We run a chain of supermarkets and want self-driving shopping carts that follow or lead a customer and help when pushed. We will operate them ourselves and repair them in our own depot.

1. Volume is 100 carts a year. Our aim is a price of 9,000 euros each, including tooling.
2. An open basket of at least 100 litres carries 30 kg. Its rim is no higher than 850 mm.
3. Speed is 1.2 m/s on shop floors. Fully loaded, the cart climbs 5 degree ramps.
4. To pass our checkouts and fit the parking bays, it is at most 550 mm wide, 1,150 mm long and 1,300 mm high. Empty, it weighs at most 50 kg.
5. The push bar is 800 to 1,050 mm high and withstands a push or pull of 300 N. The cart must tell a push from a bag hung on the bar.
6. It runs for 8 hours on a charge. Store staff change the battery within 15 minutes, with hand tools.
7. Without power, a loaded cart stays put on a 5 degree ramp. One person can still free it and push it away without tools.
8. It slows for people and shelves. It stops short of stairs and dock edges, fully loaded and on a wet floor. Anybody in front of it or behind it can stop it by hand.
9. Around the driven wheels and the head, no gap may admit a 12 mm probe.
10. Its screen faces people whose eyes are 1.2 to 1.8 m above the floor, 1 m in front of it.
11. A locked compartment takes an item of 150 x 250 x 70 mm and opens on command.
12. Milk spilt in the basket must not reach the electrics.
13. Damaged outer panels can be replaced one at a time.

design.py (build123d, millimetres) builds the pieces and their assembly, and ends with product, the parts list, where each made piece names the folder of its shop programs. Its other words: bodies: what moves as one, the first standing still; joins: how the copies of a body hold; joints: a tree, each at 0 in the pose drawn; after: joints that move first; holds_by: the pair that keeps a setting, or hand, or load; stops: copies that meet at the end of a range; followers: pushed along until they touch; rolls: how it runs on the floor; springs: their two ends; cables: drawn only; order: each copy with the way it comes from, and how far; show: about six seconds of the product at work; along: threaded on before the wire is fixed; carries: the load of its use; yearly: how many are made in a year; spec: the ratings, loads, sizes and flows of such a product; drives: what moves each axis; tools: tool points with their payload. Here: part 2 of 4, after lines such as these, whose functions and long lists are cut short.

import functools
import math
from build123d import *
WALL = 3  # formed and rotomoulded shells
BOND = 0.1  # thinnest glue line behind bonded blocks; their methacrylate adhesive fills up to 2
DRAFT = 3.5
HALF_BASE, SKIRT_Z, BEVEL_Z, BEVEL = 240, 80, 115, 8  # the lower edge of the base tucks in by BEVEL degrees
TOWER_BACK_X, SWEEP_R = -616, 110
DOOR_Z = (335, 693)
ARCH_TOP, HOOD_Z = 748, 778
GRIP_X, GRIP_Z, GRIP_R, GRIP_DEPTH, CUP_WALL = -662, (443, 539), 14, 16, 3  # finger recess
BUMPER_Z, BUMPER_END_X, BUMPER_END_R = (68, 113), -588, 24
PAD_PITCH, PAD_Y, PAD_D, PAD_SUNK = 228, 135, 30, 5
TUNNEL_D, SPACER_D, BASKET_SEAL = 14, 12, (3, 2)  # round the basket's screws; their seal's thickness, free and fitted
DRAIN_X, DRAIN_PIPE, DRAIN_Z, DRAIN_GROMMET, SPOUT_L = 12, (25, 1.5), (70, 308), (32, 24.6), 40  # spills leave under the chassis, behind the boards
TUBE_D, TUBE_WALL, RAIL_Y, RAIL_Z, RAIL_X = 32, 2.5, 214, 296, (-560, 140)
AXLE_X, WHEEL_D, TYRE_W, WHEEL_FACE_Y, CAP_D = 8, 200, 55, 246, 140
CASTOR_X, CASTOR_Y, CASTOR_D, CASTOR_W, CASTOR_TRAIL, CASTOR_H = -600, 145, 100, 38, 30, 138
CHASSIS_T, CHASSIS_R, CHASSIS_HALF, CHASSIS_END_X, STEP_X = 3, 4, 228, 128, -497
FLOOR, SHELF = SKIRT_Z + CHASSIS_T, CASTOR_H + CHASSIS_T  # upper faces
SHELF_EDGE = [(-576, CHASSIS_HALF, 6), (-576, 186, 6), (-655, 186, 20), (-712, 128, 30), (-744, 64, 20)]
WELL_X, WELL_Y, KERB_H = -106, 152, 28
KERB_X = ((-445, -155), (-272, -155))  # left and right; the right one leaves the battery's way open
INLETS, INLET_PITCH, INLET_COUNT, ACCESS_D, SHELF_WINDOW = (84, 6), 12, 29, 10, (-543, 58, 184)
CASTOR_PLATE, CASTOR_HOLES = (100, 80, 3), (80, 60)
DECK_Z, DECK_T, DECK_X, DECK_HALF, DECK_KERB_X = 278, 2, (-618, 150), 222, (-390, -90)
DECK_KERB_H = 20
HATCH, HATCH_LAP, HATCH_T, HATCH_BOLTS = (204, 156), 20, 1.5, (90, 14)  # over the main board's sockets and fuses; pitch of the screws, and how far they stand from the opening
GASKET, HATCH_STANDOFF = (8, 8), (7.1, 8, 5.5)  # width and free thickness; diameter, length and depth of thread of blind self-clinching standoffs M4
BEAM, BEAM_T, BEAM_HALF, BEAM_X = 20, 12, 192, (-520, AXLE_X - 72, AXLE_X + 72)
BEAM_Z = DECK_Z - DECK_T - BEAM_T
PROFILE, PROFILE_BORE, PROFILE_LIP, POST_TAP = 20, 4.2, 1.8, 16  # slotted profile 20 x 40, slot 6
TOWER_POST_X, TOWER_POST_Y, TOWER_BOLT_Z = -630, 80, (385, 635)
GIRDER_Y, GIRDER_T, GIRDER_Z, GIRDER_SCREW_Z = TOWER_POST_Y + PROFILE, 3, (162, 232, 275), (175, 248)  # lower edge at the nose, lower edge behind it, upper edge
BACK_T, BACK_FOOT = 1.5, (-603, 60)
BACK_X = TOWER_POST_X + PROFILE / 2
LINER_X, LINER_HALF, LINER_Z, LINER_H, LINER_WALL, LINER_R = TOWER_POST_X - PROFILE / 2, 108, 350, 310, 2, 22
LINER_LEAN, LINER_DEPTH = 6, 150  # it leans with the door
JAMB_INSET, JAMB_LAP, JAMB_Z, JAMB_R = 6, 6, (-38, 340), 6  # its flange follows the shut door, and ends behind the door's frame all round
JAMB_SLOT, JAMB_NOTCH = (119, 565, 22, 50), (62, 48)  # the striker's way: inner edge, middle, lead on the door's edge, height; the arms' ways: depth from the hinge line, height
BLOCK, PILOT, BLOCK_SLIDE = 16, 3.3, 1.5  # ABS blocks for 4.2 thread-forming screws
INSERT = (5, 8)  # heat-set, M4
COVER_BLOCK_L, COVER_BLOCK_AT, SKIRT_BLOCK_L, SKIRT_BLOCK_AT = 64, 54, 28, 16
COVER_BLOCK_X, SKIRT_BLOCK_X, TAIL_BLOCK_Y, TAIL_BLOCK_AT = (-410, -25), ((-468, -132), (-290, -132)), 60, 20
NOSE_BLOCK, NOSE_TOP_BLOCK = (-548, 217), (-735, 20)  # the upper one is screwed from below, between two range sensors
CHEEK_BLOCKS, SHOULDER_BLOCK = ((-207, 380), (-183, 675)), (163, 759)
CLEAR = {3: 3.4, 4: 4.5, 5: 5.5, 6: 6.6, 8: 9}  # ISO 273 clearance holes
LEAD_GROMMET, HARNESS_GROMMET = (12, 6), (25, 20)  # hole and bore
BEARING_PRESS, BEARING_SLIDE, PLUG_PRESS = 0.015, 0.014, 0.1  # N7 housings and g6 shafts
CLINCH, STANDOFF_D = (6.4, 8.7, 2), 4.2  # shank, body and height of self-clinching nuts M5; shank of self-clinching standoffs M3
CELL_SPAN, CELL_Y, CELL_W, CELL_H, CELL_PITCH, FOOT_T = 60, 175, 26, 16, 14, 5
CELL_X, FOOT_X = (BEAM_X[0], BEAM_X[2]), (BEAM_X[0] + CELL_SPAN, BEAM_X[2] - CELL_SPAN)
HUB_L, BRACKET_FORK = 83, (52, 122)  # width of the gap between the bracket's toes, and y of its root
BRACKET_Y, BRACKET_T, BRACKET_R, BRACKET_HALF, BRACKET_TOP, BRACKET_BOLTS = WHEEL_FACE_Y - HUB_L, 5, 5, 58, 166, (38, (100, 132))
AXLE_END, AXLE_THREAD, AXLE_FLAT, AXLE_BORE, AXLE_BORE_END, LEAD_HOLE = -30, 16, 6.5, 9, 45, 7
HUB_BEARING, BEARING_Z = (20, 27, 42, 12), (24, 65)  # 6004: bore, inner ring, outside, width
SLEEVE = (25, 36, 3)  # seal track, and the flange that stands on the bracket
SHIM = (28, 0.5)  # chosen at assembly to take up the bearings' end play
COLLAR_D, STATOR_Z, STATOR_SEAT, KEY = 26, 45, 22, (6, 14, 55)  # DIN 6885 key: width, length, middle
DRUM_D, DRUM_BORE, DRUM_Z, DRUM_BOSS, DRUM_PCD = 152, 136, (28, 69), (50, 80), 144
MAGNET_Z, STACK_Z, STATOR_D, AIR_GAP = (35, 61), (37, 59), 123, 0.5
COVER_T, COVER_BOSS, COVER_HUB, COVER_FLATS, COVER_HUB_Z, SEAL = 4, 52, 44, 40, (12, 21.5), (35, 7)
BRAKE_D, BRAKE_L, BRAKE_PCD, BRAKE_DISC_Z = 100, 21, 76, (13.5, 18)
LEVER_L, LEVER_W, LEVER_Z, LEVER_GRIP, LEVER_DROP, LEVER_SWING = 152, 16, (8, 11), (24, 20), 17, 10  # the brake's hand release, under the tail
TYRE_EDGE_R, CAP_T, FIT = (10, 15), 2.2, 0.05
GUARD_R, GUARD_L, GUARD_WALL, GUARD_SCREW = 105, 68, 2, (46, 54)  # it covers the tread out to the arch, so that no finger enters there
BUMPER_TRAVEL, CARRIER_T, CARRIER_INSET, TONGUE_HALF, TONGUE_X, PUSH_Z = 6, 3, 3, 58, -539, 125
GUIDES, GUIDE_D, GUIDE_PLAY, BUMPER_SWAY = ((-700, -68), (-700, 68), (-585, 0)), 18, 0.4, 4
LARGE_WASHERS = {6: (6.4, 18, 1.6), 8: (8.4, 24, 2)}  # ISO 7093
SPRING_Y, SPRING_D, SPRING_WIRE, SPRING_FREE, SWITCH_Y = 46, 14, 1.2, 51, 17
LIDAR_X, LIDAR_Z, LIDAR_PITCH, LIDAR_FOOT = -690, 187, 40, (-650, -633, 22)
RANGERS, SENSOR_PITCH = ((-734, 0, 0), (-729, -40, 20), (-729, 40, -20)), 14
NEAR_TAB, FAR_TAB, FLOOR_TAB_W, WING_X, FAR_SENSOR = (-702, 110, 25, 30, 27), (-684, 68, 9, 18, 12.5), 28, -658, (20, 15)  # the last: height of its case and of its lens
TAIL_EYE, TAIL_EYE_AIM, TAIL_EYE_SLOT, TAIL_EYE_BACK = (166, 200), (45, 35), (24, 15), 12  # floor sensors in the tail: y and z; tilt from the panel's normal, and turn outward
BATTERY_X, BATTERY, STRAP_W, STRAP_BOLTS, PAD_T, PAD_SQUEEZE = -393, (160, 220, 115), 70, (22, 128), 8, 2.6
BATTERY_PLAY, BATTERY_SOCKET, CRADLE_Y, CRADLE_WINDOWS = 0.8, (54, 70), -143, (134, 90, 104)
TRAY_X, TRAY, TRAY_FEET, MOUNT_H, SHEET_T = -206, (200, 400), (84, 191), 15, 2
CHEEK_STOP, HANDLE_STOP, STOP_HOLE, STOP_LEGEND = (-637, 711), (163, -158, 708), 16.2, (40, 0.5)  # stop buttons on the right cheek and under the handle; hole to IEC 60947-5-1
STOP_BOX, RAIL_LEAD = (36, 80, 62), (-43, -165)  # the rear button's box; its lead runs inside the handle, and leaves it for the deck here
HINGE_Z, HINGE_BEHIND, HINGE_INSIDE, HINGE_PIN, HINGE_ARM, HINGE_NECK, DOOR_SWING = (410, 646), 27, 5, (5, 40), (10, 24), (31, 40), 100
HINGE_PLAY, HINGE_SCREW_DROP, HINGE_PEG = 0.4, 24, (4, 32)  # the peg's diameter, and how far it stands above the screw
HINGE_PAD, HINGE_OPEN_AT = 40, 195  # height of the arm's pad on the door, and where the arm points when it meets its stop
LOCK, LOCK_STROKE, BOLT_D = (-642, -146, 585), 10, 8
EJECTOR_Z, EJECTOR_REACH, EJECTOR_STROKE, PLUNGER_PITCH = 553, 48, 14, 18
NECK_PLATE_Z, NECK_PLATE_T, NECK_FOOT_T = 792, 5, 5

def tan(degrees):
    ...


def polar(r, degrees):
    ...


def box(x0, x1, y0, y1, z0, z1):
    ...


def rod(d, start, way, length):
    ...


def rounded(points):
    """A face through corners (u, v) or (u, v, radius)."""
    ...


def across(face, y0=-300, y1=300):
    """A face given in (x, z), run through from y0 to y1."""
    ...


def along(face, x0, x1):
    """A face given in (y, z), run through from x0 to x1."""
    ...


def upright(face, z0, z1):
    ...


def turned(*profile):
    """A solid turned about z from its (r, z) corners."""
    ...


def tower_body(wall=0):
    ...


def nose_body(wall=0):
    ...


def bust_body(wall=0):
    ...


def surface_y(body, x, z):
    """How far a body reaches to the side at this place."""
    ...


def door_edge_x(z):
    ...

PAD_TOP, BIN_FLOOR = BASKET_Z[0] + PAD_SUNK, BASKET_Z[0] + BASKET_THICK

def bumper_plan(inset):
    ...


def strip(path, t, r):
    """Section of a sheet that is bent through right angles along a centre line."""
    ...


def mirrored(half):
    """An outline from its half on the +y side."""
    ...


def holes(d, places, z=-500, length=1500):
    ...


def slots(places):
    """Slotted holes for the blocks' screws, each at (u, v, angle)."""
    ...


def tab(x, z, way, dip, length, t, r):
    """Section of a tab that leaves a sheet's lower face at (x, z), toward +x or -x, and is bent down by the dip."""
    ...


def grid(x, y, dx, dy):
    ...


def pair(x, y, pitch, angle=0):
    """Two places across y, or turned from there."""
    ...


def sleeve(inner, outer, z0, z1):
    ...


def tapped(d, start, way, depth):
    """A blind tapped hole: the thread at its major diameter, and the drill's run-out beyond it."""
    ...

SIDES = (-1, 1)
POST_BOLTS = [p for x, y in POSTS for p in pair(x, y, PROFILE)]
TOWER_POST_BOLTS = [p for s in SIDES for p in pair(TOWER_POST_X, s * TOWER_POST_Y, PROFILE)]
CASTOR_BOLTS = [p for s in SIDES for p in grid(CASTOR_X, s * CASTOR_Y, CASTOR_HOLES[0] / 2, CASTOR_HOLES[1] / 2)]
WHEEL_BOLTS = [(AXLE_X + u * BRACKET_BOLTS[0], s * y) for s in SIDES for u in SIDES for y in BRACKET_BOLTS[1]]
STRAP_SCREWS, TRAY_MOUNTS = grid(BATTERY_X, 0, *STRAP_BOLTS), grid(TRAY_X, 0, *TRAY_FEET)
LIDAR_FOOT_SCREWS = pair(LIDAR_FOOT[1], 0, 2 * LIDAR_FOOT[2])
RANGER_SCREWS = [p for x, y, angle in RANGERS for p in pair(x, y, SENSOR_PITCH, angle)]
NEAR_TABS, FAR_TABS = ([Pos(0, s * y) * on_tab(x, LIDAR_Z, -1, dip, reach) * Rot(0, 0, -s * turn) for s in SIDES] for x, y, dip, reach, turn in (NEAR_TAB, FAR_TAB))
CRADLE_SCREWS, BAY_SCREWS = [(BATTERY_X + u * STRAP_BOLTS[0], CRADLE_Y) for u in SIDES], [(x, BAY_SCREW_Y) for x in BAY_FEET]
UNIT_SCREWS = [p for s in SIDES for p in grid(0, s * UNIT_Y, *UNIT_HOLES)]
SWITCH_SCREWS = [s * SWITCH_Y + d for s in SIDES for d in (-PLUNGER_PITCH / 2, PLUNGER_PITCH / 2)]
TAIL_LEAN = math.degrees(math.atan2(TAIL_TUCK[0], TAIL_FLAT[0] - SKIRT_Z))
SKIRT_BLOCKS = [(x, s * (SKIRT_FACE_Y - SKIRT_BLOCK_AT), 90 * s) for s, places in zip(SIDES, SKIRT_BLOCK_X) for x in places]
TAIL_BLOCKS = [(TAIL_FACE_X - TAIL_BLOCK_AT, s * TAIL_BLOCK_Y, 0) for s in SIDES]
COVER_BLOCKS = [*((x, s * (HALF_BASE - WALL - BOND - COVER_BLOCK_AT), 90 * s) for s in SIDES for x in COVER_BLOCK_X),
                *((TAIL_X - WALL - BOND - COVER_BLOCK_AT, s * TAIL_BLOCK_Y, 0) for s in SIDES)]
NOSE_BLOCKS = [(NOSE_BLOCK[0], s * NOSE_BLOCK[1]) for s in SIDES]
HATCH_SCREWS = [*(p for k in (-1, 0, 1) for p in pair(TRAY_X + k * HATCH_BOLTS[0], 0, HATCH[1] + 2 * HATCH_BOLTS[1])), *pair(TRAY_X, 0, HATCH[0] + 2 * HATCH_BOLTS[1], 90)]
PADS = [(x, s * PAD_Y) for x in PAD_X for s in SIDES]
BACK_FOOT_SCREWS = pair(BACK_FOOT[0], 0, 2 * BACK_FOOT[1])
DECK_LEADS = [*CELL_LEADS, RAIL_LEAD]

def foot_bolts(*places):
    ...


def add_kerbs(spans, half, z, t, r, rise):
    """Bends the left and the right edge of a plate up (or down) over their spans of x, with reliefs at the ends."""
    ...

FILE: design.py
def make_chassis():
    t, web = CHASSIS_T, STEP_X + CHASSIS_T / 2
    with BuildPart() as chassis:
        add(across(strip([(-760, SHELF - t / 2), (web, SHELF - t / 2), (web, FLOOR - t / 2), (140, FLOOR - t / 2)], t, CHASSIS_R)))
        add(upright(mirrored([(CHASSIS_END_X, WELL_Y, 10), (WELL_X, WELL_Y, 2), (WELL_X, CHASSIS_HALF, 6), *SHELF_EDGE]), 0, 200), mode=Mode.INTERSECT)
        add_kerbs(KERB_X, CHASSIS_HALF, FLOOR - t / 2, t, CHASSIS_R, KERB_H)
        add(holes(CLEAR[8], CASTOR_BOLTS + WHEEL_BOLTS) + holes(CLEAR[5], [*POST_BOLTS, *TOWER_POST_BOLTS, *GUIDES, *STRAP_SCREWS]), mode=Mode.SUBTRACT)
        add(holes(CLEAR[4], TRAY_MOUNTS) + holes(CLEAR[3], RANGER_SCREWS) + holes(CLINCH[0], CRADLE_SCREWS + LIDAR_FOOT_SCREWS), mode=Mode.SUBTRACT)
        add(holes(DRAIN_GROMMET[0], [(DRAIN_X, 0)]), mode=Mode.SUBTRACT)
        add(holes(ACCESS_D, [NOSE_TOP_BLOCK, *((TRAY_X + x, y) for x, y in UNIT_SCREWS)]), mode=Mode.SUBTRACT)  # a driver reaches the screws of nose cover, computer and motor driver from below
        add([upright(slot, 0, 200) for slot in slots([*SKIRT_BLOCKS, *TAIL_BLOCKS, *((x, y, 90) for x, y in NOSE_BLOCKS + BAY_SCREWS)])], mode=Mode.SUBTRACT)
        with BuildSketch(Plane.XY.offset(SKIRT_Z)):  # air inlets under the boards, and windows under the battery and in the shelf
            with Locations((TRAY_X, 0)), GridLocations(0, INLET_PITCH, 1, INLET_COUNT):
                SlotOverall(*INLETS)
            with Locations(*pair(BATTERY_X, 0, CRADLE_WINDOWS[2])):
                RectangleRounded(*CRADLE_WINDOWS[:2], 10)
            with Locations((SHELF_WINDOW[0], 0)):
                RectangleRounded(*SHELF_WINDOW[1:], 12)
        extrude(amount=SHELF - SKIRT_Z, mode=Mode.SUBTRACT)
        for d, ys in ((CLEAR[6], (-SPRING_Y, SPRING_Y)), (CLEAR[3], SWITCH_SCREWS), (7, (-SWITCH_Y, SWITCH_Y))):
            add([rod(d, (STEP_X, y, PUSH_Z), (1, 0, 0), t) for y in ys], mode=Mode.SUBTRACT)
    return chassis.part


def make_deck():
    with BuildPart() as deck:
        add(upright(mirrored([(DECK_X[1], DECK_HALF, 45), (DECK_X[0], DECK_HALF, 6)]), DECK_Z - DECK_T, DECK_Z))
        add_kerbs([DECK_KERB_X] * 2, DECK_HALF, DECK_Z - DECK_T / 2, DECK_T, DECK_T, -DECK_KERB_H)
        add(holes(CLEAR[5], POST_BOLTS) + holes(CLEAR[6], foot_bolts(*CELL_X)) + holes(CLEAR[8], PADS), mode=Mode.SUBTRACT)
        add(holes(CLINCH[0], BACK_FOOT_SCREWS) + holes(HATCH_STANDOFF[0], HATCH_SCREWS), mode=Mode.SUBTRACT)
        add(holes(LEAD_GROMMET[0], DECK_LEADS) + holes(DRAIN_GROMMET[0], [(DRAIN_X, 0)]), mode=Mode.SUBTRACT)
        with BuildSketch(Plane.XY.offset(DECK_Z)):
            add(slots(COVER_BLOCKS))
            with Locations((TRAY_X, 0)):
                RectangleRounded(*HATCH, 20)
        extrude(amount=-DECK_T, mode=Mode.SUBTRACT)
    return deck.part


def make_deck_hatch():
    with BuildPart() as hatch:
        with BuildSketch():
            with Locations((TRAY_X, 0)):
                RectangleRounded(HATCH[0] + 2 * HATCH_LAP, HATCH[1] + 2 * HATCH_LAP, 12)
            with Locations(*HATCH_SCREWS):
                Circle(CLEAR[4] / 2, mode=Mode.SUBTRACT)
        extrude(amount=HATCH_T)
    return hatch.part


def make_hatch_gasket():
    """It lies inside the ring of screws, whose standoffs set its squeeze."""
    width, free = GASKET
    with BuildPart() as gasket:
        with BuildSketch():
            for grow, mode in ((1 + width, Mode.ADD), (1, Mode.SUBTRACT)):
                RectangleRounded(HATCH[0] + 2 * grow, HATCH[1] + 2 * grow, 20 + grow, mode=mode)
        extrude(amount=free)
    return gasket.part


def make_hatch_standoff():
    """Its head is flush with the sheet, and its thread is blind, so that nothing seeps through."""
    d, length, depth = HATCH_STANDOFF
    with BuildPart() as standoff:
        add(rod(d, (0, 0, 0), (0, 0, 1), length))
        add(rod(4, (0, 0, length), (0, 0, -1), depth), mode=Mode.SUBTRACT)
    return standoff.part


def make_deck_beam():
    with BuildPart() as beam:
        with BuildSketch(Plane.XZ):
            Rectangle(BEAM, BEAM_T)
        extrude(amount=BEAM_HALF, both=True)
        add(holes(CLEAR[5], [(0, y) for _, y in POST_BOLTS[:4]]) + holes(CLEAR[6], foot_bolts(0)), mode=Mode.SUBTRACT)
    return beam.part


GIRDER_TOWER_SCREWS = [(TOWER_POST_X, z) for z in GIRDER_SCREW_Z]
GIRDER_POST_SCREWS = [(BEAM_X[0], GIRDER_SCREW_Z[0]), *((x, GIRDER_SCREW_Z[1]) for x in BEAM_X)]


def make_girder():
    """Ties a tower post to the three deck posts of its side; y is up."""
    (nose, low, high), front, rear, knee = GIRDER_Z, TOWER_POST_X - PROFILE / 2, BEAM_X[-1] + PROFILE / 2, BEAM_X[0] + PROFILE / 2
    with BuildPart() as girder:
        with BuildSketch():
            add(rounded([(front, nose, 4), (knee + 2, nose, 4), (knee + 32, low, 30), (rear, low, 4), (rear, high), (front, high, 4)]))
            with Locations(*[(x, high) for x in BEAM_X]):
                RectangleRounded(BEAM + 6, 2 * (high - BEAM_Z + 1), 2.5, mode=Mode.SUBTRACT)
            with Locations(((TOWER_POST_X + BEAM_X[0]) / 2, (nose + high) / 2)):
                Circle(28, mode=Mode.SUBTRACT)
            with Locations(((BEAM_X[0] + BEAM_X[1]) / 2, (low + high) / 2)), GridLocations(38, 0, 10, 1):
                Circle(10, mode=Mode.SUBTRACT)
            with Locations(*GIRDER_TOWER_SCREWS, *GIRDER_POST_SCREWS):
                Circle(CLEAR[5] / 2, mode=Mode.SUBTRACT)
        extrude(amount=GIRDER_T)
    return girder.part


def post_section():
    lip = PROFILE / 2 - PROFILE_LIP
    slot = [(11, -3.1), (11, 3.1), (lip, 3.1), (lip, 5.5), (6.6, 5.5), (4, 2.9), (4, -2.9), (6.6, -5.5), (lip, -5.5), (lip, -3.1)]
    with BuildSketch() as section:
        RectangleRounded(PROFILE, 2 * PROFILE, 1.5)
        with Locations(*[Location((0, s * PROFILE / 2), angle) for s in SIDES for angle in (0, 90 * s, 180)]):
            add(rounded(slot), mode=Mode.SUBTRACT)
        add(mirrored([(lip, 2.6), (6, 2.6), (2.6, 6), (-2.6, 6), (-6, 2.6), (-lip, 2.6)]), mode=Mode.SUBTRACT)
        with Locations(*pair(0, 0, PROFILE)):
            Circle(PROFILE_BORE / 2, mode=Mode.SUBTRACT)
    return section.face()


def post(length):
    with BuildPart() as part:
        extrude(post_section(), length, dir=(0, 0, 1))
        add([*holes(5, pair(0, 0, PROFILE), 0, POST_TAP), *holes(5, pair(0, 0, PROFILE), length - POST_TAP, POST_TAP)], mode=Mode.SUBTRACT)
    return part.part


def make_front_post():
    return post(BEAM_Z - SHELF)


def make_rear_post():
    return post(BEAM_Z - FLOOR)


def make_tower_post():
    return post(NECK_PLATE_Z - NECK_PLATE_T - SHELF)


TOWER_BOLTS = [(s * (TOWER_POST_Y - PROFILE / 2), z) for z in TOWER_BOLT_Z for s in SIDES]
EJECTOR_SCREWS = [(LOCK[1] + s * PLUNGER_PITCH / 2, EJECTOR_Z) for s in SIDES]
LOCK_SCREWS = [(LOCK[1], LOCK[2] + z) for z in (12, 44)]


@functools.cache
def hinge_frame(z):
    """On the door's hinge line at this height: z along the line, which leans with the door's edge."""
    low, high = [Vector(door_edge_x(h) + HINGE_BEHIND, round(surface_y(tower_body(), door_edge_x(h), h)) - HINGE_INSIDE, h) for h in HINGE_Z]
    way = (high - low).normalized()
    return Plane(low + way * (z - low.Z) / way.Z, x_dir=Vector(0, 1, 0).cross(way), z_dir=way)


def hinge_screw(z):
    return round(hinge_frame(z).origin.Y) - 4, z - HINGE_SCREW_DROP


def hinge_peg(z):
    y, low = hinge_screw(z)
    return y, low + HINGE_PEG[1]


SHOULDER_BLOCKS = [(s * SHOULDER_BLOCK[0], SHOULDER_BLOCK[1]) for s in SIDES]


def back_screws():
    return [*CHEEK_BLOCKS, *map(hinge_screw, HINGE_Z), *SHOULDER_BLOCKS]


def make_tower_back():
    t, x, (low, high) = BACK_T, BACK_X + BACK_T / 2, GRIP_Z
    edge = lambda z, inset=0: (round(surface_y(tower_body(WALL), BACK_X, z) - 1.5 - inset), z)
    half = [(edge(DECK_Z)[0] - 4, DECK_Z - 1), (edge(DECK_Z)[0] - 4, DECK_Z + 10), edge(DECK_Z + 20), edge(low - 9), edge(low - 8, GRIP_DEPTH + 3), edge(high + 8, GRIP_DEPTH + 3),
            edge(high + 9), edge(DOOR_Z[1]), edge(ARCH_TOP - 10), (174, HOOD_Z - 16), (158, HOOD_Z - 8), (158, HOOD_Z + 5)]
    with BuildPart() as back:
        add(across(strip([(BACK_X + 28, DECK_Z + t / 2), (x, DECK_Z + t / 2), (x, HOOD_Z + t / 2), (BACK_X + 90, HOOD_Z + t / 2)], t, t)))
        add(along(rounded([*half, *((-y, z) for y, z in half[::-1])]), -700, -500), mode=Mode.INTERSECT)
        with BuildSketch(Plane.XY.offset(HOOD_Z - 1)):  # the upper flange closes the shoulder from below
            with Locations((TOWER_BACK_X + 4, 0)):
                Rectangle(100, 400, align=(Align.MIN, Align.CENTER))
                Ellipse(68, 157, mode=Mode.SUBTRACT)
        extrude(amount=t + 2, mode=Mode.SUBTRACT)
        add(holes(CLEAR[5], BACK_FOOT_SCREWS, DECK_Z, t), mode=Mode.SUBTRACT)
        for d, places in ((CLEAR[5], TOWER_BOLTS), (CLEAR[4], [*map(hinge_screw, HINGE_Z), *LOCK_SCREWS]), (HINGE_PEG[0] + 0.3, map(hinge_peg, HINGE_Z)), (CLEAR[3], EJECTOR_SCREWS)):
            add([rod(d, (BACK_X, y, z), (1, 0, 0), t) for y, z in places], mode=Mode.SUBTRACT)
        add([along(slot, BACK_X, BACK_X + t) for slot in slots([(y, z, 0) for y, z in (*CHEEK_BLOCKS, *SHOULDER_BLOCKS)])], mode=Mode.SUBTRACT)
    return back.part


LINER = Plane((LINER_X, 0, LINER_Z), x_dir=(1, 0, -tan(LINER_LEAN)), z_dir=(tan(LINER_LEAN), 0, 1))
LINER_BACK = Plane((0, 0, 0), z_dir=(-1, 0, -tan(LINER_LEAN)))
LINER_BOLTS = [LINER.to_local_coords(Vector(LINER_X, y, z)) for y, z in TOWER_BOLTS]


def liner_body(wall=0):
    """In its own leaning frame, so that its floor falls away from the door."""
    def section(x):
        d = -x * tan(DRAFT) - wall
        return Plane.YZ.offset(x) * rounded([(s * (LINER_HALF + d), z, LINER_R + d) for s, z in ((-1, -d), (1, -d), (1, LINER_H + d), (-1, LINER_H + d))])

    with BuildPart() as body:
        loft([section(10), section(-LINER_DEPTH)])
        split(bisect_by=LINER_BACK.offset(wall))
        fillet(max(body.faces(), key=lambda f: f.normal_at().X).edges(), 12 - wall)
    return body.part


def jamb_body(wall=0):
    return LINER.location.inverse() * tower_body(JAMB_INSET + wall)


def liner_former(wall=0):
    """The bow behind the door with the locker sunk into it; with a wall, the tool that the sheet is drawn over."""
    with BuildPart() as body:
        add(jamb_body(wall))
        add(box(-200, 50, -300, 300, JAMB_Z[0] - 30, JAMB_Z[1] + 30), mode=Mode.INTERSECT)
        add(liner_body(LINER_WALL - wall), mode=Mode.SUBTRACT)
        fillet([e for e in body.edges() if e.center().X < -100 and -20 < e.bounding_box().min.Z and e.bounding_box().max.Z < LINER_H + 20
                and e.bounding_box().max.X < -100], JAMB_R - wall)
    return body.part


def jamb_profile(side):
    """Side view of the flange, in the liner's frame; on the right it is notched for the hinge arms."""
    depth, height = JAMB_NOTCH
    edge = lambda z, ahead=-JAMB_LAP: (door_edge_x(z) - ahead, z)
    notches = [p for z in HINGE_Z * (side > 0) for p in (edge(z - height / 2), (*edge(z - height / 2, depth - HINGE_BEHIND), 9), (*edge(z + height / 2, depth - HINGE_BEHIND), 9), edge(z + height / 2))]
    return LINER.location.inverse() * Plane.XZ.location * rounded([(-850, 260), edge(260), *notches, edge(760), (-850, 760)])


def jamb_slot():
    """Side view of the striker's way, in the liner's frame."""
    _, z, ahead, height = JAMB_SLOT
    low, high = z - height / 2, z + height / 2
    return LINER.location.inverse() * Plane.XZ.location * rounded([(-780, low), (door_edge_x(low) - ahead, low, 9), (door_edge_x(high) - ahead, high, 9), (-780, high)])


def make_liner():
    with BuildPart() as liner:
        add(liner_former())
        add(box(-200, 10, -300, 300, *JAMB_Z), mode=Mode.INTERSECT)
        add(liner_former(LINER_WALL), mode=Mode.SUBTRACT)
        for s in SIDES:
            flank = box(-200, 20, s * (LINER_HALF + 30), s * 300, -100, 400)
            add(flank - Solid.extrude(jamb_profile(s), (0, s * 310, 0)), mode=Mode.SUBTRACT)
        add(Solid.extrude(Pos(0, -JAMB_SLOT[0]) * jamb_slot(), (0, -100, 0)), mode=Mode.SUBTRACT)
        add([rod(CLEAR[5], p - LINER_BACK.z_dir, LINER_BACK.z_dir, LINER_WALL + 2) for p in LINER_BOLTS], mode=Mode.SUBTRACT)
    return liner.part


def bar_block(length, hole_at, lean=0, hole=PILOT):
    """A block of ABS bar about its screw hole; the end that is bonded lies toward +x."""
    d = BLOCK / 2 * tan(lean)
    with BuildPart() as block:
        add(across(rounded([(hole_at - length, 0), (hole_at - d, 0), (hole_at + d, BLOCK), (hole_at - length, BLOCK)]), -BLOCK / 2, BLOCK / 2))
        add(holes(hole, [(0, 0)]), mode=Mode.SUBTRACT)
    return block.part


def make_cover_block():
    return bar_block(COVER_BLOCK_L, COVER_BLOCK_AT)


def make_skirt_block():
    return bar_block(SKIRT_BLOCK_L, SKIRT_BLOCK_AT, BEVEL)


def make_tail_block():
    return bar_block(SKIRT_BLOCK_L, TAIL_BLOCK_AT, TAIL_LEAN)


def make_head_block():
    return bar_block(BLOCK + 8, BLOCK / 2 + 4, hole=INSERT[0])


def fitted_block(stock, room, screw, way):
    """A block that is shaped to the inside of a shell."""
    with BuildPart() as block:
        add(stock)
        add(room, mode=Mode.INTERSECT)
        add(rod(PILOT, screw, way, BLOCK + 1), mode=Mode.SUBTRACT)
    return block.part


def nose_block(s):
    x, y = NOSE_BLOCK
    return fitted_block(box(x - 14, x + 14, s * (y - 8), s * 250, SHELF, SHELF + BLOCK), nose_body(WALL + BOND), (x, s * y, SHELF), (0, 0, 1))


def make_left_nose_block():
    return nose_block(-1)


def make_right_nose_block():
    return nose_block(1)


def make_front_nose_block():
    (x, y), z = NOSE_TOP_BLOCK, LIDAR_Z + SHEET_T
    return fitted_block(box(x - 60, x + 8, y - 12, y + 12, z, z + BLOCK), nose_body(WALL + BOND), (x, y, z), (0, 0, 1))


def back_block(y, z, room):
    s = math.copysign(1, y)
    return fitted_block(box(BACK_X - 22, BACK_X, y - s * 8, s * 250, z - 9, z + 9), room, (BACK_X, y, z), (-1, 0, 0))


def make_lower_cheek_block():
    return back_block(*CHEEK_BLOCKS[0], tower_body(WALL + BOND))


def make_upper_cheek_block():
    return back_block(*CHEEK_BLOCKS[1], tower_body(WALL + BOND))


def make_left_shoulder_block():
    return back_block(-SHOULDER_BLOCK[0], SHOULDER_BLOCK[1], bust_body(WALL + BOND))


def make_right_shoulder_block():
    return back_block(*SHOULDER_BLOCK, bust_body(WALL + BOND))


# Door: two goosenecks turn on pins in blocks behind the right cheek, and a solenoid bolt drops into a striker on the left.
# When the bolt lifts, a sprung pin pushes the door ajar. The tower back locates each block by a peg and a screw, and the door is bonded onto the
# arms as they hang, so that both pins share one line; the striker is bonded to the door before, in a template on the door's edges


def hinge_block(z):
    frame, (width, height), (pin, length) = hinge_frame(z), HINGE_ARM, HINGE_PIN
    with BuildPart() as fork:
        add(box(-17, 60, -14, 25, -HINGE_SCREW_DROP - 9, length / 2))
        with BuildSketch(Plane.XY.offset(-height / 2 - 0.1)):  # room for the arm; one side is its stop
            Circle(width / 2 + HINGE_PLAY)
            shift = Vector(polar(width / 2 + 0.02, HINGE_OPEN_AT - 90))
            add(rounded([tuple(shift)[:2], tuple(shift + Vector(polar(50, HINGE_OPEN_AT)))[:2], (0, -60), (35, -35), (6, 0)]))
        extrude(amount=height + 2 * HINGE_PLAY, mode=Mode.SUBTRACT)
        add(rod(pin + 0.3, (0, 0, -length / 2), (0, 0, 1), length + 1), mode=Mode.SUBTRACT)
    r = HINGE_PEG[0] / 2
    peg = Plane((BACK_X, *hinge_peg(z)), z_dir=(1, 0, 0)) * turned((0, -1), (r, -1), (r, BACK_T), (r - 0.6, BACK_T + 0.6), (0, BACK_T + 0.6))
    stock = ((frame * fork.part) & box(-800, BACK_X, 0, 300, 0, 900)) + peg
    return fitted_block(stock, tower_body(WALL + BOND), (BACK_X, *hinge_screw(z)), (-1, 0, 0))


def hinge_arm(z):
    (width, height), (inner, outer), shut = HINGE_ARM, HINGE_NECK, HINGE_OPEN_AT + DOOR_SWING
    with BuildPart() as arm:
        with BuildSketch():
            Circle(outer)
            Circle(inner, mode=Mode.SUBTRACT)
            Polygon((0, 0), *[polar(60, a) for a in (165, 210, 255, shut)], align=None, mode=Mode.INTERSECT)
            with Locations(Location(polar((outer - width / 2 + 0.5) / 2, shut), shut)):
                SlotCenterToCenter(outer - width / 2 + 0.5, width)
            Circle((HINGE_PIN[0] + HINGE_PLAY) / 2, mode=Mode.SUBTRACT)
        extrude(amount=height / 2, both=True)
        add(upright(rounded([(-inner - 1, -8), (-56, -20), (-70, 5), (-inner - 1, 15)]), -HINGE_PAD / 2, HINGE_PAD / 2))
    with BuildPart() as fitted:
        add(hinge_frame(z) * arm.part)
        add(tower_body(WALL + BOND), mode=Mode.INTERSECT)
    return fitted.part


def make_lower_hinge_block():
    return hinge_block(HINGE_Z[0])


def make_upper_hinge_block():
    return hinge_block(HINGE_Z[1])


def make_lower_hinge_arm():
    return hinge_arm(HINGE_Z[0])


def make_upper_hinge_arm():
    return hinge_arm(HINGE_Z[1])


def make_striker():
    """Its nose is the door's stop, and its ramp lifts the bolt as the door is pushed shut."""
    (x, y, z), anvil, nose = LOCK, BACK_X - EJECTOR_REACH, BACK_X - 0.02
    side = [(-750, EJECTOR_Z - 8), (anvil, EJECTOR_Z - 8), (anvil, EJECTOR_Z + 10), (x - 12, z - 14), (nose, z - 14), (nose, z - 11.5), (nose - 13, z - 5), (-750, z - 5)]
    with BuildPart() as striker:
        add(across(rounded(side), y - 12, y + 12))
        add(tower_body(WALL + BOND), mode=Mode.INTERSECT)
        with BuildSketch(Plane.XY.offset(z)), Locations((x, y)):
            SlotOverall(BOLT_D + 5, BOLT_D + 1.2, rotation=90)
        extrude(amount=-15, mode=Mode.SUBTRACT)
    return striker.part


def make_lock_body():
    """About its bolt, which leaves downward."""
    with BuildPart() as body:
        add(box(-13, BACK_X - LOCK[0], -14, 14, 0, 56))
        fillet(body.edges().filter_by(Axis.Z).group_by(Axis.X)[0], 3)
        add([rod(BOLT_D + 0.2, (0, 0, 0), (0, 0, 1), 20), rod(BOLT_D + 4.2, (0, 0, 20), (0, 0, 1), 6 + LOCK_STROKE)], mode=Mode.SUBTRACT)
        add([rod(4, (BACK_X - LOCK[0], 0, z - LOCK[2]), (-1, 0, 0), 9) for _, z in LOCK_SCREWS], mode=Mode.SUBTRACT)
    return body.part


def make_lock_bolt():
    with BuildPart() as bolt:
        add(turned((0, -LOCK_STROKE), (BOLT_D / 2 - 1, -LOCK_STROKE), (BOLT_D / 2, 1 - LOCK_STROKE), (BOLT_D / 2, 20), (BOLT_D / 2 + 2, 20), (BOLT_D / 2 + 2, 26), (0, 26)))
    return bolt.part


# Handle feet


def make_handle_foot():
    """About the middle of its two holes; its straight edge is welded to the rail."""
    reach = RAIL_Y - TUBE_D / 2 - CELL_Y
    with BuildPart() as foot:
        add(upright(rounded([(-12, -17, 5), (12, -17, 5), (20, reach), (-20, reach)]), 0, FOOT_T))
        add(holes(CLEAR[6], pair(0, 0, CELL_PITCH)), mode=Mode.SUBTRACT)
    return foot.part


def make_stop_box():
    """About its button; it is open toward the basket, and its flanges are coped and welded to the left upright."""
    (depth, length, height), t, (x, y, _) = STOP_BOX, SHEET_T, HANDLE_STOP
    end, z = height / 2, height / 2 - t / 2
    with BuildPart() as part:
        add(across(strip([(-depth, -z), (-t / 2, -z), (-t / 2, z), (-depth, z)], t, t), end - length, end - 3 * t))
        add(upright(strip([(-t / 2, 0), (-t / 2, end - t / 2), (-depth, end - t / 2)], t, t), 3 * t - end, end - 3 * t))
        add([*holes(TUBE_D, [(RAIL_X[1] - x, -RAIL_Y - y)]), rod(STOP_HOLE, (0, 0, 0), (-1, 0, 0), t)], mode=Mode.SUBTRACT)
    return part.part


def make_drain_pipe():
    d, wall = DRAIN_PIPE
    with BuildPart() as pipe:
        add(sleeve(d - 2 * wall, d, 0, DRAIN_Z[1] - DRAIN_Z[0]))
    return pipe.part


def make_drain_spout():
    """Its flange lies on the basket's floor, and its tail hangs free in the pipe's mouth, so that the basket can float on its buffers."""
    r = TUNNEL_D / 2
    with BuildPart() as spout:
        add(turned((r - 1.5, 1), (r + 2.5, 1, 0.5), (r + 2.5, 0), (r + 0.4, 0), (r + 0.4, -9), (r - 0.5, -SPOUT_L), (r - 1.5, -SPOUT_L)))
    return spout.part


def make_load_cell():
    """About its fixed end; the free end lies toward -x and stands clear of the deck."""
    free = -CELL_SPAN
    with BuildPart() as cell:
        add(across(rounded([(10, 0), (10, CELL_H - 2), (free + 12, CELL_H - 2), (free + 12, CELL_H), (free - 10, CELL_H), (free - 10, 2), (-12, 2), (-12, 0)]), -CELL_W / 2, CELL_W / 2))
        add([rod(8, (free / 2 + d, -CELL_W, CELL_H / 2), (0, 1, 0), 2 * CELL_W) for d in (-3, 3)], mode=Mode.SUBTRACT)
        add(holes(6, pair(0, 0, CELL_PITCH) + pair(free, 0, CELL_PITCH)), mode=Mode.SUBTRACT)
    return cell.part


def make_basket_pad():
    with BuildPart() as pad:
        Cylinder(PAD_D / 2, PAD_TOP - DECK_Z, align=(Align.CENTER, Align.CENTER, Align.MIN))
        fillet(pad.edges().sort_by(Axis.Z)[-1], 1.5)
        add(rod(8, (0, 0, 0), (0, 0, -1), 20))
        add(rod(8, (0, 0, PAD_TOP - DECK_Z), (0, 0, -1), 10), mode=Mode.SUBTRACT)
    return pad.part


# Hub motor: z points outward along the axle, and x up


BRAKE_SCREWS = [polar(BRAKE_PCD / 2, a) for a in (-90, 0, 90)]
DRUM_SCREWS = [polar(DRUM_PCD / 2, a) for a in range(0, 360, 60)]
GUARD_SCREWS = pair(GUARD_SCREW[1], 0, 2 * GUARD_SCREW[0])
READER_SCREWS, BRAKE_LEAD = pair(-27, 0, 14), polar(36, 45)
SEAT_R, JOURNAL_R, STATOR_END = (HUB_BEARING[2] - BEARING_PRESS) / 2, (HUB_BEARING[0] - BEARING_SLIDE) / 2, BEARING_Z[1] - SHIM[1]
AXLE_OUTSIDE = [(AXLE_THREAD / 2 - 1, AXLE_END), (AXLE_THREAD / 2, AXLE_END + 1), (AXLE_THREAD / 2, 1), (JOURNAL_R - 0.3, 1), (JOURNAL_R, 2),
                (JOURNAL_R, BEARING_Z[0] + HUB_BEARING[3]), (COLLAR_D / 2, BEARING_Z[0] + HUB_BEARING[3]), (COLLAR_D / 2, STATOR_Z), (STATOR_SEAT / 2 - 0.01, STATOR_Z),
                (STATOR_SEAT / 2 - 0.01, STATOR_END - 1), (STATOR_SEAT / 2 - 0.5, STATOR_END - 0.5), (JOURNAL_R, STATOR_END - 0.5),
                (JOURNAL_R, BEARING_Z[1] + HUB_BEARING[3] - 0.8), (JOURNAL_R - 0.8, BEARING_Z[1] + HUB_BEARING[3])]
SLEEVE_OUTSIDE = [(SLEEVE[0] / 2 - 0.5, BEARING_Z[0]), (SLEEVE[0] / 2, BEARING_Z[0] - 1.5), (SLEEVE[0] / 2, SLEEVE[2]), (SLEEVE[1] / 2 - 0.5, SLEEVE[2]), (SLEEVE[1] / 2, SLEEVE[2] - 0.5)]
SLEEVE_R = (HUB_BEARING[0] + FIT) / 2
DRUM_OUTSIDE = [(DRUM_D / 2 - 0.5, DRUM_Z[0]), (DRUM_D / 2, DRUM_Z[0] + 0.5), (DRUM_D / 2, DRUM_Z[1] - 1), (DRUM_D / 2 - 1, DRUM_Z[1]), (DRUM_BOSS[0] / 2, DRUM_Z[1]),
                (DRUM_BOSS[0] / 2, DRUM_BOSS[1] - 1), (DRUM_BOSS[0] / 2 - 1, DRUM_BOSS[1])]
DRUM_INSIDE = [(DRUM_BORE / 2 + 0.5, DRUM_Z[0]), (DRUM_BORE / 2, DRUM_Z[0] + 0.5), (DRUM_BORE / 2, MAGNET_Z[1]), (DRUM_BORE / 2 - 3, MAGNET_Z[1]), (DRUM_BORE / 2 - 3, BEARING_Z[1]),
               (SEAT_R + 0.5, BEARING_Z[1]), (SEAT_R, BEARING_Z[1] + 0.5), (SEAT_R, BEARING_Z[1] + HUB_BEARING[3]),
               (18, BEARING_Z[1] + HUB_BEARING[3]), (18, DRUM_BOSS[1])]
COVER_END = BEARING_Z[0] + HUB_BEARING[3]
COVER_OUTSIDE = [(COVER_HUB / 2 - 0.5, COVER_HUB_Z[0]), (COVER_HUB / 2, COVER_HUB_Z[0] + 0.5), (COVER_HUB / 2, COVER_HUB_Z[1]), (COVER_BOSS / 2 + 2, COVER_HUB_Z[1]),
                 (COVER_BOSS / 2 + 2, DRUM_Z[0] - COVER_T), (DRUM_D / 2 - 0.5, DRUM_Z[0] - COVER_T), (DRUM_D / 2, DRUM_Z[0] - COVER_T + 0.5), (DRUM_D / 2, DRUM_Z[0]),
                 ((DRUM_BORE - FIT) / 2, DRUM_Z[0]), ((DRUM_BORE - FIT) / 2, DRUM_Z[0] + 1.5), ((DRUM_BORE - FIT) / 2 - 0.5, DRUM_Z[0] + 2),
                 (COVER_BOSS / 2, DRUM_Z[0] + 2), (COVER_BOSS / 2, COVER_END - 0.5), (COVER_BOSS / 2 - 0.5, COVER_END)]
COVER_INSIDE = [(SEAT_R + 0.5, COVER_END), (SEAT_R, COVER_END - 0.5), (SEAT_R, BEARING_Z[0]), (SEAL[0] / 2 + 0.3, BEARING_Z[0]),
                (SEAL[0] / 2, BEARING_Z[0] - 1), (SEAL[0] / 2, COVER_HUB_Z[0] + 2), (SEAL[0] / 2 - 2, COVER_HUB_Z[0] + 2), (SEAL[0] / 2 - 2, COVER_HUB_Z[0])]
LEAD_HOLE_Z = (COVER_END + STATOR_Z) / 2
KEYWAY_X = STATOR_SEAT / 2 - 3.5


def axle_hole():
    """Its flat takes the motor's torque. It lies near the bend, and is milled after bending."""
    with BuildSketch() as hole:
        Circle(AXLE_THREAD / 2 + 0.15)
        split(bisect_by=Plane.YZ.offset(AXLE_FLAT + 0.15), keep=Keep.BOTTOM)
        fillet(hole.vertices().group_by(Axis.X)[-1], 2.2)
    return hole.sketch

def make_wheel_bracket():
    t, foot = BRACKET_T, SKIRT_Z - WHEEL_D / 2 - BRACKET_T / 2
    reach = BRACKET_BOLTS[1][0] - BRACKET_Y - 16
    with BuildPart() as bracket:
        add(across(strip([(BRACKET_TOP - WHEEL_D / 2, -t / 2), (foot, -t / 2), (foot, reach)], t, BRACKET_R), -BRACKET_HALF, BRACKET_HALF))
        fillet(bracket.edges().filter_by(Axis.Z).group_by(Axis.X)[-1] + bracket.edges().filter_by(Axis.X).group_by(Axis.Z)[0], 10)
        extrude(axle_hole(), -t, mode=Mode.SUBTRACT)
        with BuildSketch(Plane.YZ.offset(foot)), Locations((0, reach)):
            RectangleRounded(BRACKET_FORK[0], 2 * (BRACKET_FORK[1] - BRACKET_Y - reach), 15)
        extrude(amount=t, both=True, mode=Mode.SUBTRACT)
        add(holes(CLEAR[5], BRAKE_SCREWS) + holes(4, GUARD_SCREWS) + holes(8, [BRAKE_LEAD]), mode=Mode.SUBTRACT)
        add([rod(CLEAR[8], (foot - t, s * BRACKET_BOLTS[0], y - BRACKET_Y), (1, 0, 0), 2 * t) for s in SIDES for y in BRACKET_BOLTS[1]], mode=Mode.SUBTRACT)
    return bracket.part


def guard_body(wall=0):
    def section(z):
        r = GUARD_R + z * tan(DRAFT) - wall
        return Plane.XY.offset(z) * Face(Wire([Edge.make_three_point_arc((0, -r), (r, 0), (0, r)), *Wire.make_polygon([(0, r), (r - GUARD_R - 50, r), (r - GUARD_R - 50, -r), (0, -r)], False).edges()]))

    with BuildPart() as body:
        loft([section(wall), section(GUARD_L + 8)], ruled=True)
        fillet([e for e in body.faces().sort_by(Axis.Z)[0].edges() if e.center().X > -45], 7 - wall)
    return body.part


def make_wheel_guard():
    with BuildPart() as guard:
        add(guard_body())
        add(box(SKIRT_Z - WHEEL_D / 2, 200, -200, 200, -1, GUARD_L), mode=Mode.INTERSECT)
        add(guard_body(GUARD_WALL), mode=Mode.SUBTRACT)
        add(holes(BRAKE_D + 4, [(0, 0)]) + holes(CLEAR[4], GUARD_SCREWS), mode=Mode.SUBTRACT)
    return guard.part


def make_axle():
    with BuildPart() as axle:
        add(turned((AXLE_BORE / 2, AXLE_END), *AXLE_OUTSIDE, (0, AXLE_OUTSIDE[-1][1]), (0, AXLE_BORE_END + 0.3 * AXLE_BORE), (AXLE_BORE / 2, AXLE_BORE_END)))
        add(box(AXLE_FLAT, 20, -20, 20, AXLE_END, 0), mode=Mode.SUBTRACT)
        add(rod(LEAD_HOLE, (-20, 0, LEAD_HOLE_Z), (1, 0, 0), 40), mode=Mode.SUBTRACT)
        with BuildSketch(Plane.YZ.offset(KEYWAY_X)), Locations((0, KEY[2])):
            SlotOverall(KEY[1], KEY[0], rotation=90)
        extrude(amount=10, mode=Mode.SUBTRACT)
    return axle.part


def make_axle_sleeve():
    """The axle nut draws the axle's collar, the inner bearing ring and this sleeve against the bracket."""
    with BuildPart() as part:
        add(turned(*SLEEVE_OUTSIDE, (SLEEVE[1] / 2, 0), (SLEEVE_R, 0), (SLEEVE_R, BEARING_Z[0] - 0.3), (SLEEVE_R + 0.3, BEARING_Z[0])))
    return part.part


def make_key():
    with BuildPart() as key:
        with BuildSketch(Plane.YZ.offset(KEYWAY_X)), Locations((0, KEY[2])):
            SlotOverall(KEY[1], KEY[0], rotation=90)
        extrude(amount=KEY[0])
    return key.part


def make_drum():
    with BuildPart() as drum:
        add(turned(*DRUM_OUTSIDE, *DRUM_INSIDE[::-1]))
        add([tapped(4, (x, y, DRUM_Z[0]), (0, 0, 1), 10) for x, y in DRUM_SCREWS], mode=Mode.SUBTRACT)
    return drum.part


def make_drum_cover():
    with BuildPart() as cover:
        add(turned(*COVER_OUTSIDE, *COVER_INSIDE))
        add([box(s * COVER_FLATS / 2, s * 30, -30, 30, *COVER_HUB_Z) for s in SIDES], mode=Mode.SUBTRACT)  # flats drive the brake disc
        add(holes(CLEAR[4], DRUM_SCREWS), mode=Mode.SUBTRACT)
    return cover.part


def make_tyre():
    inner, seat, lip = HUB_L - TYRE_W, (DRUM_D + FIT) / 2, CAP_D / 2 + 1.5
    with BuildPart() as tyre:
        add(turned((seat, inner), (WHEEL_D / 2, inner, TYRE_EDGE_R[0]), (WHEEL_D / 2, HUB_L, TYRE_EDGE_R[1]), (lip, HUB_L, 2), (lip, DRUM_Z[1]), (seat, DRUM_Z[1])))
    return tyre.part


def make_wheel_cap():
    r, grip, under, rim = CAP_D / 2, (DRUM_BOSS[0] + BOND) / 2, HUB_L - CAP_T, DRUM_Z[1]
    with BuildPart() as cap:
        add(turned((0, HUB_L), (0, under), (grip - 0.1, under, 0.5), (grip, DRUM_BOSS[1] - 1), (grip, DRUM_BOSS[1] - 3.8), (grip + 0.2, rim + 3), (grip + 1.1, rim + 3), (grip + 1.25, under, 0.5),
                   (r - 2.4, under, 1), (r - 2, rim), (r, rim), (r - 0.3, HUB_L, 3)))
    return cap.part


def make_stator():
    bore, (low, high) = STATOR_SEAT / 2, STACK_Z
    with BuildPart() as stator:
        add(turned((bore, STATOR_Z), (36, STATOR_Z), (36, low), (STATOR_D / 2, low), (STATOR_D / 2, high), (36, high), (36, STATOR_Z + 6), (19, STATOR_Z + 6),
                   (19, BEARING_Z[1] - 2), (13, BEARING_Z[1] - 2), (13, STATOR_END), (bore, STATOR_END)))
        with Locations((0, 0, (low + high) / 2)), PolarLocations(54, 27):
            Box(20, 5, high - low, mode=Mode.SUBTRACT)
        add([box(0, bore + 2.8, -KEY[0] / 2, KEY[0] / 2, STATOR_Z, BEARING_Z[1]), *holes(3, READER_SCREWS, STATOR_Z, 6)], mode=Mode.SUBTRACT)
    return stator.part


def make_winding():
    low, high = STACK_Z
    with BuildPart() as winding:
        add([sleeve(84, 116, low - 5, low), sleeve(84, 116, high, high + 5)])
        with Locations((0, 0, (low + high) / 2)), PolarLocations(51, 27):
            Box(13, 4.8, high - low)
    return winding.part


def make_magnet_ring():
    low, high = MAGNET_Z
    with BuildPart() as ring:
        add(sleeve(STATOR_D + 2 * AIR_GAP, DRUM_BORE - FIT, low, high))
        with Locations((0, 0, (low + high) / 2)), PolarLocations(STATOR_D / 2 + AIR_GAP, 30):
            Box(5, 1.5, high - low, mode=Mode.SUBTRACT)
    return ring.part


def make_encoder_ring():
    with BuildPart() as ring:
        add(sleeve(COVER_BOSS + FIT, 64, DRUM_Z[0] + 2, COVER_END + 1))
    return ring.part


def make_encoder_reader():
    with BuildPart() as reader:
        add(box(-32, -22, -12, 12, STATOR_Z - 3, STATOR_Z))
        add(box(-32, -26, -3.5, 3.5, COVER_END + 1.6, STATOR_Z))
        add(holes(CLEAR[3], READER_SCREWS), mode=Mode.SUBTRACT)
    return reader.part


def make_brake_body():
    low, high = BRAKE_DISC_Z
    with BuildPart() as body:
        add(turned((24, 0), (BRAKE_D / 2, 0), (BRAKE_D / 2, BRAKE_L, 1), (30, BRAKE_L), (30, high + 0.1), (44, high + 0.1), (44, low - 0.1), (24, low - 0.1)))
        add([sleeve(83.8, 90.2, *LEVER_Z), *holes(5, BRAKE_SCREWS, 0, 9)], mode=Mode.SUBTRACT)
        edge = lambda r, angle, side: tuple(Vector(polar(r, angle)) + Vector(polar(LEVER_W / 2 + 0.02, angle + 90 * side)))[:2]
        on, off = 90 + LEVER_DROP, 90 + LEVER_DROP + LEVER_SWING
        window = [edge(42, on, -1), edge(55, on, -1), edge(55, off, 1), edge(42, off, 1)]
        add([upright(rounded([(x, s * y) for x, y in window]), *LEVER_Z) for s in SIDES], mode=Mode.SUBTRACT)  # the lever leaves on either hand
    return body.part


def make_brake_lever():
    """It points along x. Pressed down, its cam ring lifts the armature off the disc and rests in a detent; cams and switch are not drawn"""
    low, high = LEVER_Z[0] + FIT, LEVER_Z[1] - FIT
    with BuildPart() as lever:
        add([sleeve(84, 90, low, high), box(43, LEVER_L - 2, -LEVER_W / 2, LEVER_W / 2, low, high)])
        with BuildSketch(Plane.XY.offset((low + high) / 2)), Locations((LEVER_L - LEVER_GRIP[0] / 2, 0)):
            RectangleRounded(LEVER_GRIP[0], LEVER_W + 2, 4)
        extrude(amount=LEVER_GRIP[1] / 2, both=True)
    return lever.part


def make_brake_disc():
    with BuildPart() as disc:
        with BuildSketch(Plane.XY.offset(BRAKE_DISC_Z[0])):
            Circle(COVER_HUB / 2 + 0.05)
            Rectangle(COVER_FLATS + 0.1, 100, mode=Mode.INTERSECT)
        bore = extrude(amount=BRAKE_DISC_Z[1] - BRAKE_DISC_Z[0], mode=Mode.PRIVATE)
        add(rod(86, (0, 0, BRAKE_DISC_Z[0]), (0, 0, 1), BRAKE_DISC_Z[1] - BRAKE_DISC_Z[0]))
        add(bore, mode=Mode.SUBTRACT)
    return disc.part


def make_shaft_seal():
    r, outer, w = SLEEVE[0] / 2 - 0.1, SEAL[0] / 2 + 0.1, SEAL[1]
    with BuildPart() as seal:
        add(turned((r + 1.5, 0), (outer, 0), (outer, w), (outer - 1.5, w), (outer - 1.5, 2), (r + 2.2, 2), (r + 2.2, w - 0.4), (r + 1.6, w - 0.4), (r, w - 2), (r + 1.4, 2)))
    return seal.part


def make_lead_bush():
    """Lines the axle's cross hole; its flange seats on z = 0."""
    r = (LEAD_HOLE - FIT) / 2
    with BuildPart() as bush:
        add(turned((r - 0.7, -8), (r, -8), (r, 0), (r + 0.7, 0), (r + 0.7, 0.8), (r - 0.7, 0.8, 0.5)))
    return bush.part


def bearing_ring(sizes, outer):
    with BuildPart() as ring:
        add(sleeve(sizes[1] + 0.1, sizes[2], 0, sizes[3]) if outer else sleeve(sizes[0], sizes[1], 0, sizes[3]))
    return ring.part


# Castor, about its swivel axis at the plate's top; the wheel lies toward -x
CASTOR_AXLE = (-CASTOR_TRAIL, 0, CASTOR_D / 2 - CASTOR_H)


def make_castor_plate():
    with BuildPart() as plate:
        with BuildSketch():
            RectangleRounded(*CASTOR_PLATE[:2], 10)
            with GridLocations(*CASTOR_HOLES, 2, 2):
                Circle(CLEAR[8] / 2, mode=Mode.SUBTRACT)
        extrude(amount=-CASTOR_PLATE[2])
        add([rod(62, (0, 0, 0), (0, 0, -1), 11), rod(12, (0, 0, 0), (0, 0, -1), 18), rod(20, (0, 0, -17.2), (0, 0, -1), 3)])  # ball race and king pin
    return plate.part


def make_castor_fork():
    x, _, z = CASTOR_AXLE
    leg, inner = rounded([(22, -14), (-24, -14), (x - 14, z - 12, 11), (x + 10, z - 12, 11)]), CASTOR_W / 2 + 1
    with BuildPart() as fork:
        add(sleeve(12.1, 64, -17.1, -11.1))
        add([across(leg, s * inner, s * (inner + 2.5)) for s in SIDES])
        add(rod(10, (x, -inner - 4, z), (0, 1, 0), 2 * inner + 8))
    return fork.part


def make_castor_wheel():
    r, w = CASTOR_D / 2, CASTOR_W / 2
    half = [(5.05, w + 0.8), (11, w + 0.8), (13, w - 2), (r - 17, w - 2), (r - 16, w), (r, w, 7)]
    with BuildPart() as wheel:
        add(turned(*half, *((p[0], -p[1], *p[2:]) for p in half[::-1])))
    return wheel.part


# Bumper: the carrier floats on three shoulder screws against two springs and two switches. The screws stand in the tips of V-shaped windows,
# whose 45 degree flanks cam the carrier back onto the switches when it is met from the side
CARRIER_Z = BUMPER_Z[1] - CARRIER_T
GUIDE_L = CASTOR_H - BUMPER_Z[1] - GUIDE_PLAY


def make_bumper_carrier():
    t, z, sway = CARRIER_T, CARRIER_Z + CARRIER_T / 2, BUMPER_SWAY
    with BuildPart() as carrier:
        add(upright(bumper_plan(CARRIER_INSET), CARRIER_Z, BUMPER_Z[1]))
        add(upright(mirrored([(-400, 300), (BUMPER_END_X - 4, 300), (BUMPER_END_X - 4, 211), (CASTOR_X - 68, 211, 60), (CASTOR_X - 68, TONGUE_HALF, 30), (TONGUE_X - 20, TONGUE_HALF), (TONGUE_X - 20, 10)]), 0, 200), mode=Mode.SUBTRACT)
        add(across(strip([(TONGUE_X - 30, z), (TONGUE_X - t / 2, z), (TONGUE_X - t / 2, PUSH_Z + 10)], t, CHASSIS_R), -TONGUE_HALF, TONGUE_HALF))
        with BuildSketch(Plane.XY.offset(CARRIER_Z)):
            with Locations(*GUIDES):
                Polygon((0, 0), (-sway, sway), (-BUMPER_TRAVEL, sway), (-BUMPER_TRAVEL, -sway), (-sway, -sway), align=None)
            offset(amount=3.02)
            with Locations((-690, 0)):
                RectangleRounded(120, 70, 20)
        extrude(amount=t, mode=Mode.SUBTRACT)
        add([rod(CLEAR[6], (TONGUE_X, s * SPRING_Y, PUSH_Z), (-1, 0, 0), t) for s in SIDES], mode=Mode.SUBTRACT)
    return carrier.part


def make_bumper_guide():
    r = GUIDE_D / 2
    with BuildPart() as guide:
        add(turned((2.5, 0), (r - 0.5, 0), (r, 0.5), (r, GUIDE_L), (2.5, GUIDE_L)))
    return guide.part


def make_shoulder_screw():
    """Its shoulder ends on z = 0."""
    grip = CARRIER_T + GUIDE_PLAY + LARGE_WASHERS[6][2]
    with BuildPart() as part:
        add(turned((0, -9), (2.5, -9), (2.5, 0), (3, 0), (3, grip), (6.5, grip), (6.5, grip + 4, 0.5), (0, grip + 4)))
        extrude(Plane.XY.offset(grip + 4) * hexagon(3), -2.5, mode=Mode.SUBTRACT)
    return part.part


def make_bumper_spring():
    with BuildPart() as spring:
        add(sleeve(SPRING_D - 2 * SPRING_WIRE, SPRING_D, 0, STEP_X - TONGUE_X))
    return spring.part


def plunger_case(length, stroke):
    """Its back lies on z = 0, and its plunger leaves along z."""
    with BuildPart() as body:
        add(box(-8, 8, -13, 13, 0, length))
        add([rod(6.2, (0, 0, 11), (0, 0, 1), length), rod(9.2, (0, 0, 11), (0, 0, 1), 3 + stroke), *holes(3, pair(0, 0, PLUNGER_PITCH), 0, 8)], mode=Mode.SUBTRACT)
    return body.part


def plunger(collar_z, tip):
    with BuildPart() as pin:
        add(turned((0, collar_z), (4.5, collar_z), (4.5, collar_z + 3), (3, collar_z + 3), (3, tip, 1.5), (0, tip)))
    return pin.part


def make_bumper_switch():
    return plunger_case(30, BUMPER_TRAVEL)


def make_bumper_plunger():
    return plunger(11 + BUMPER_TRAVEL, STEP_X - TONGUE_X)


def make_ejector():
    return plunger_case(40, EJECTOR_STROKE + 1)


def make_ejector_pin():
    return plunger(12, EJECTOR_REACH)


# Sensors, battery and boards


def make_lidar_bracket():
    t, (web, foot, half), w = SHEET_T, LIDAR_FOOT, FLOOR_TAB_W / 2
    near, far, step, tip = NEAR_TAB[0] + 6, FAR_TAB[0] + 6, NEAR_TAB[1] - w - 6, NEAR_TAB[1] + w + 2
    with BuildPart() as bracket:
        add(across(strip([(foot + 10, SHELF + t / 2), (web, SHELF + t / 2), (web, LIDAR_Z + t / 2), (NOSE_TOP_BLOCK[0] - 30, LIDAR_Z + t / 2)], t, t), -half - 10, half + 10))
        add(upright(mirrored([(WING_X, step, 10), (near + 20, tip, 8), (near, tip), (near, step), (far, step, 3), (far, half)]), LIDAR_Z, LIDAR_Z + t))  # wings for the floor sensors
        add([across(tab(x, LIDAR_Z, -1, dip, reach + 10, t, t), s * (y - w), s * (y + w)) for x, y, dip, reach, _ in (NEAR_TAB, FAR_TAB) for s in SIDES])
        add([place * hole for place in NEAR_TABS + FAR_TABS for hole in holes(CLEAR[3], pair(0, 0, SENSOR_PITCH), -1, t + 2)], mode=Mode.SUBTRACT)
        add(holes(CLEAR[5], LIDAR_FOOT_SCREWS) + holes(CLEAR[3], grid(LIDAR_X, 0, LIDAR_PITCH / 2, LIDAR_PITCH / 2)), mode=Mode.SUBTRACT)
        add([upright(slot, LIDAR_Z, LIDAR_Z + t) for slot in slots([(*NOSE_TOP_BLOCK, 0)])], mode=Mode.SUBTRACT)
    return bracket.part


def make_lidar():
    """It hangs from its base on z = 0; the scan plane lies 31 below."""
    with BuildPart() as lidar:
        with BuildSketch():
            RectangleRounded(56, 56, 8)
        extrude(amount=-18)
        add(turned((0, -18), (26, -18), (25, -41, 4), (0, -41)))
        add(holes(3, grid(0, 0, LIDAR_PITCH / 2, LIDAR_PITCH / 2), -6, 6), mode=Mode.SUBTRACT)
    return lidar.part


def sensor_case(height, lens):
    """It stands on z = 0 and looks along -x."""
    with BuildPart() as sensor:
        add(box(-6, 6, -11, 11, 0, height))
        add([rod(7, (-6, 0, lens), (1, 0, 0), 1), *holes(3, pair(0, 0, SENSOR_PITCH), 0, 7)], mode=Mode.SUBTRACT)
    return sensor.part


def make_range_sensor():
    """The near floor sensors and those in the tail have the same case."""
    return sensor_case(11, 5.5)


def make_far_floor_sensor():
    return sensor_case(*FAR_SENSOR)


# A floor sensor in its holder; the holder's z points out of the rear cover, and the beam leans toward its -x
TAIL_AIM = Location((0, 0, -WALL + 0.5), (0, 90 - TAIL_EYE_AIM[0], 0))
TAIL_SEAT = TAIL_AIM * Pos(TAIL_EYE_BACK + 6, 0, -5.5)


def make_sensor_holder():
    """Its spigot fills the cover's slot, which also sets its turn; its flange is bonded behind the cover."""
    (length, width), back, t = TAIL_EYE_SLOT, -WALL - BOND, SHEET_T
    with BuildPart() as holder:
        add(TAIL_SEAT * box(-30, 6, -13, 13, -t, 0))
        add([TAIL_SEAT * box(-30, 6, s * 11.3, s * 13, 0, 11) for s in SIDES])
        split(bisect_by=Plane.XY.offset(back - 1), keep=Keep.BOTTOM)
        with BuildSketch(Plane.XY.offset(back)):
            RectangleRounded(length + 10, 28, 5)
        extrude(amount=-t)
        with BuildSketch():
            SlotOverall(length - 0.3, width - 0.3)
        extrude(amount=back)
        add([TAIL_AIM * rod(10, (TAIL_EYE_BACK, 0, 0), (-1, 0, 0), 30), *(TAIL_SEAT * hole for hole in holes(CLEAR[3], pair(0, 0, SENSOR_PITCH), -t, t))], mode=Mode.SUBTRACT)
    return holder.part


def make_antenna():
    with BuildPart() as antenna:
        add(box(-6, 0, -14, 14, -24, 24))
        fillet(antenna.edges().filter_by(Axis.X), 3)
    return antenna.part


def make_battery():
    with BuildPart() as battery:
        Box(*BATTERY, align=(Align.CENTER, Align.CENTER, Align.MIN))
        fillet(battery.edges(), 5)
        with Locations((BATTERY_SOCKET[0], BATTERY[1] / 2, BATTERY_SOCKET[1])):  # keyed power and data socket, toward the door
            Box(16, 16, 44)
    return battery.part
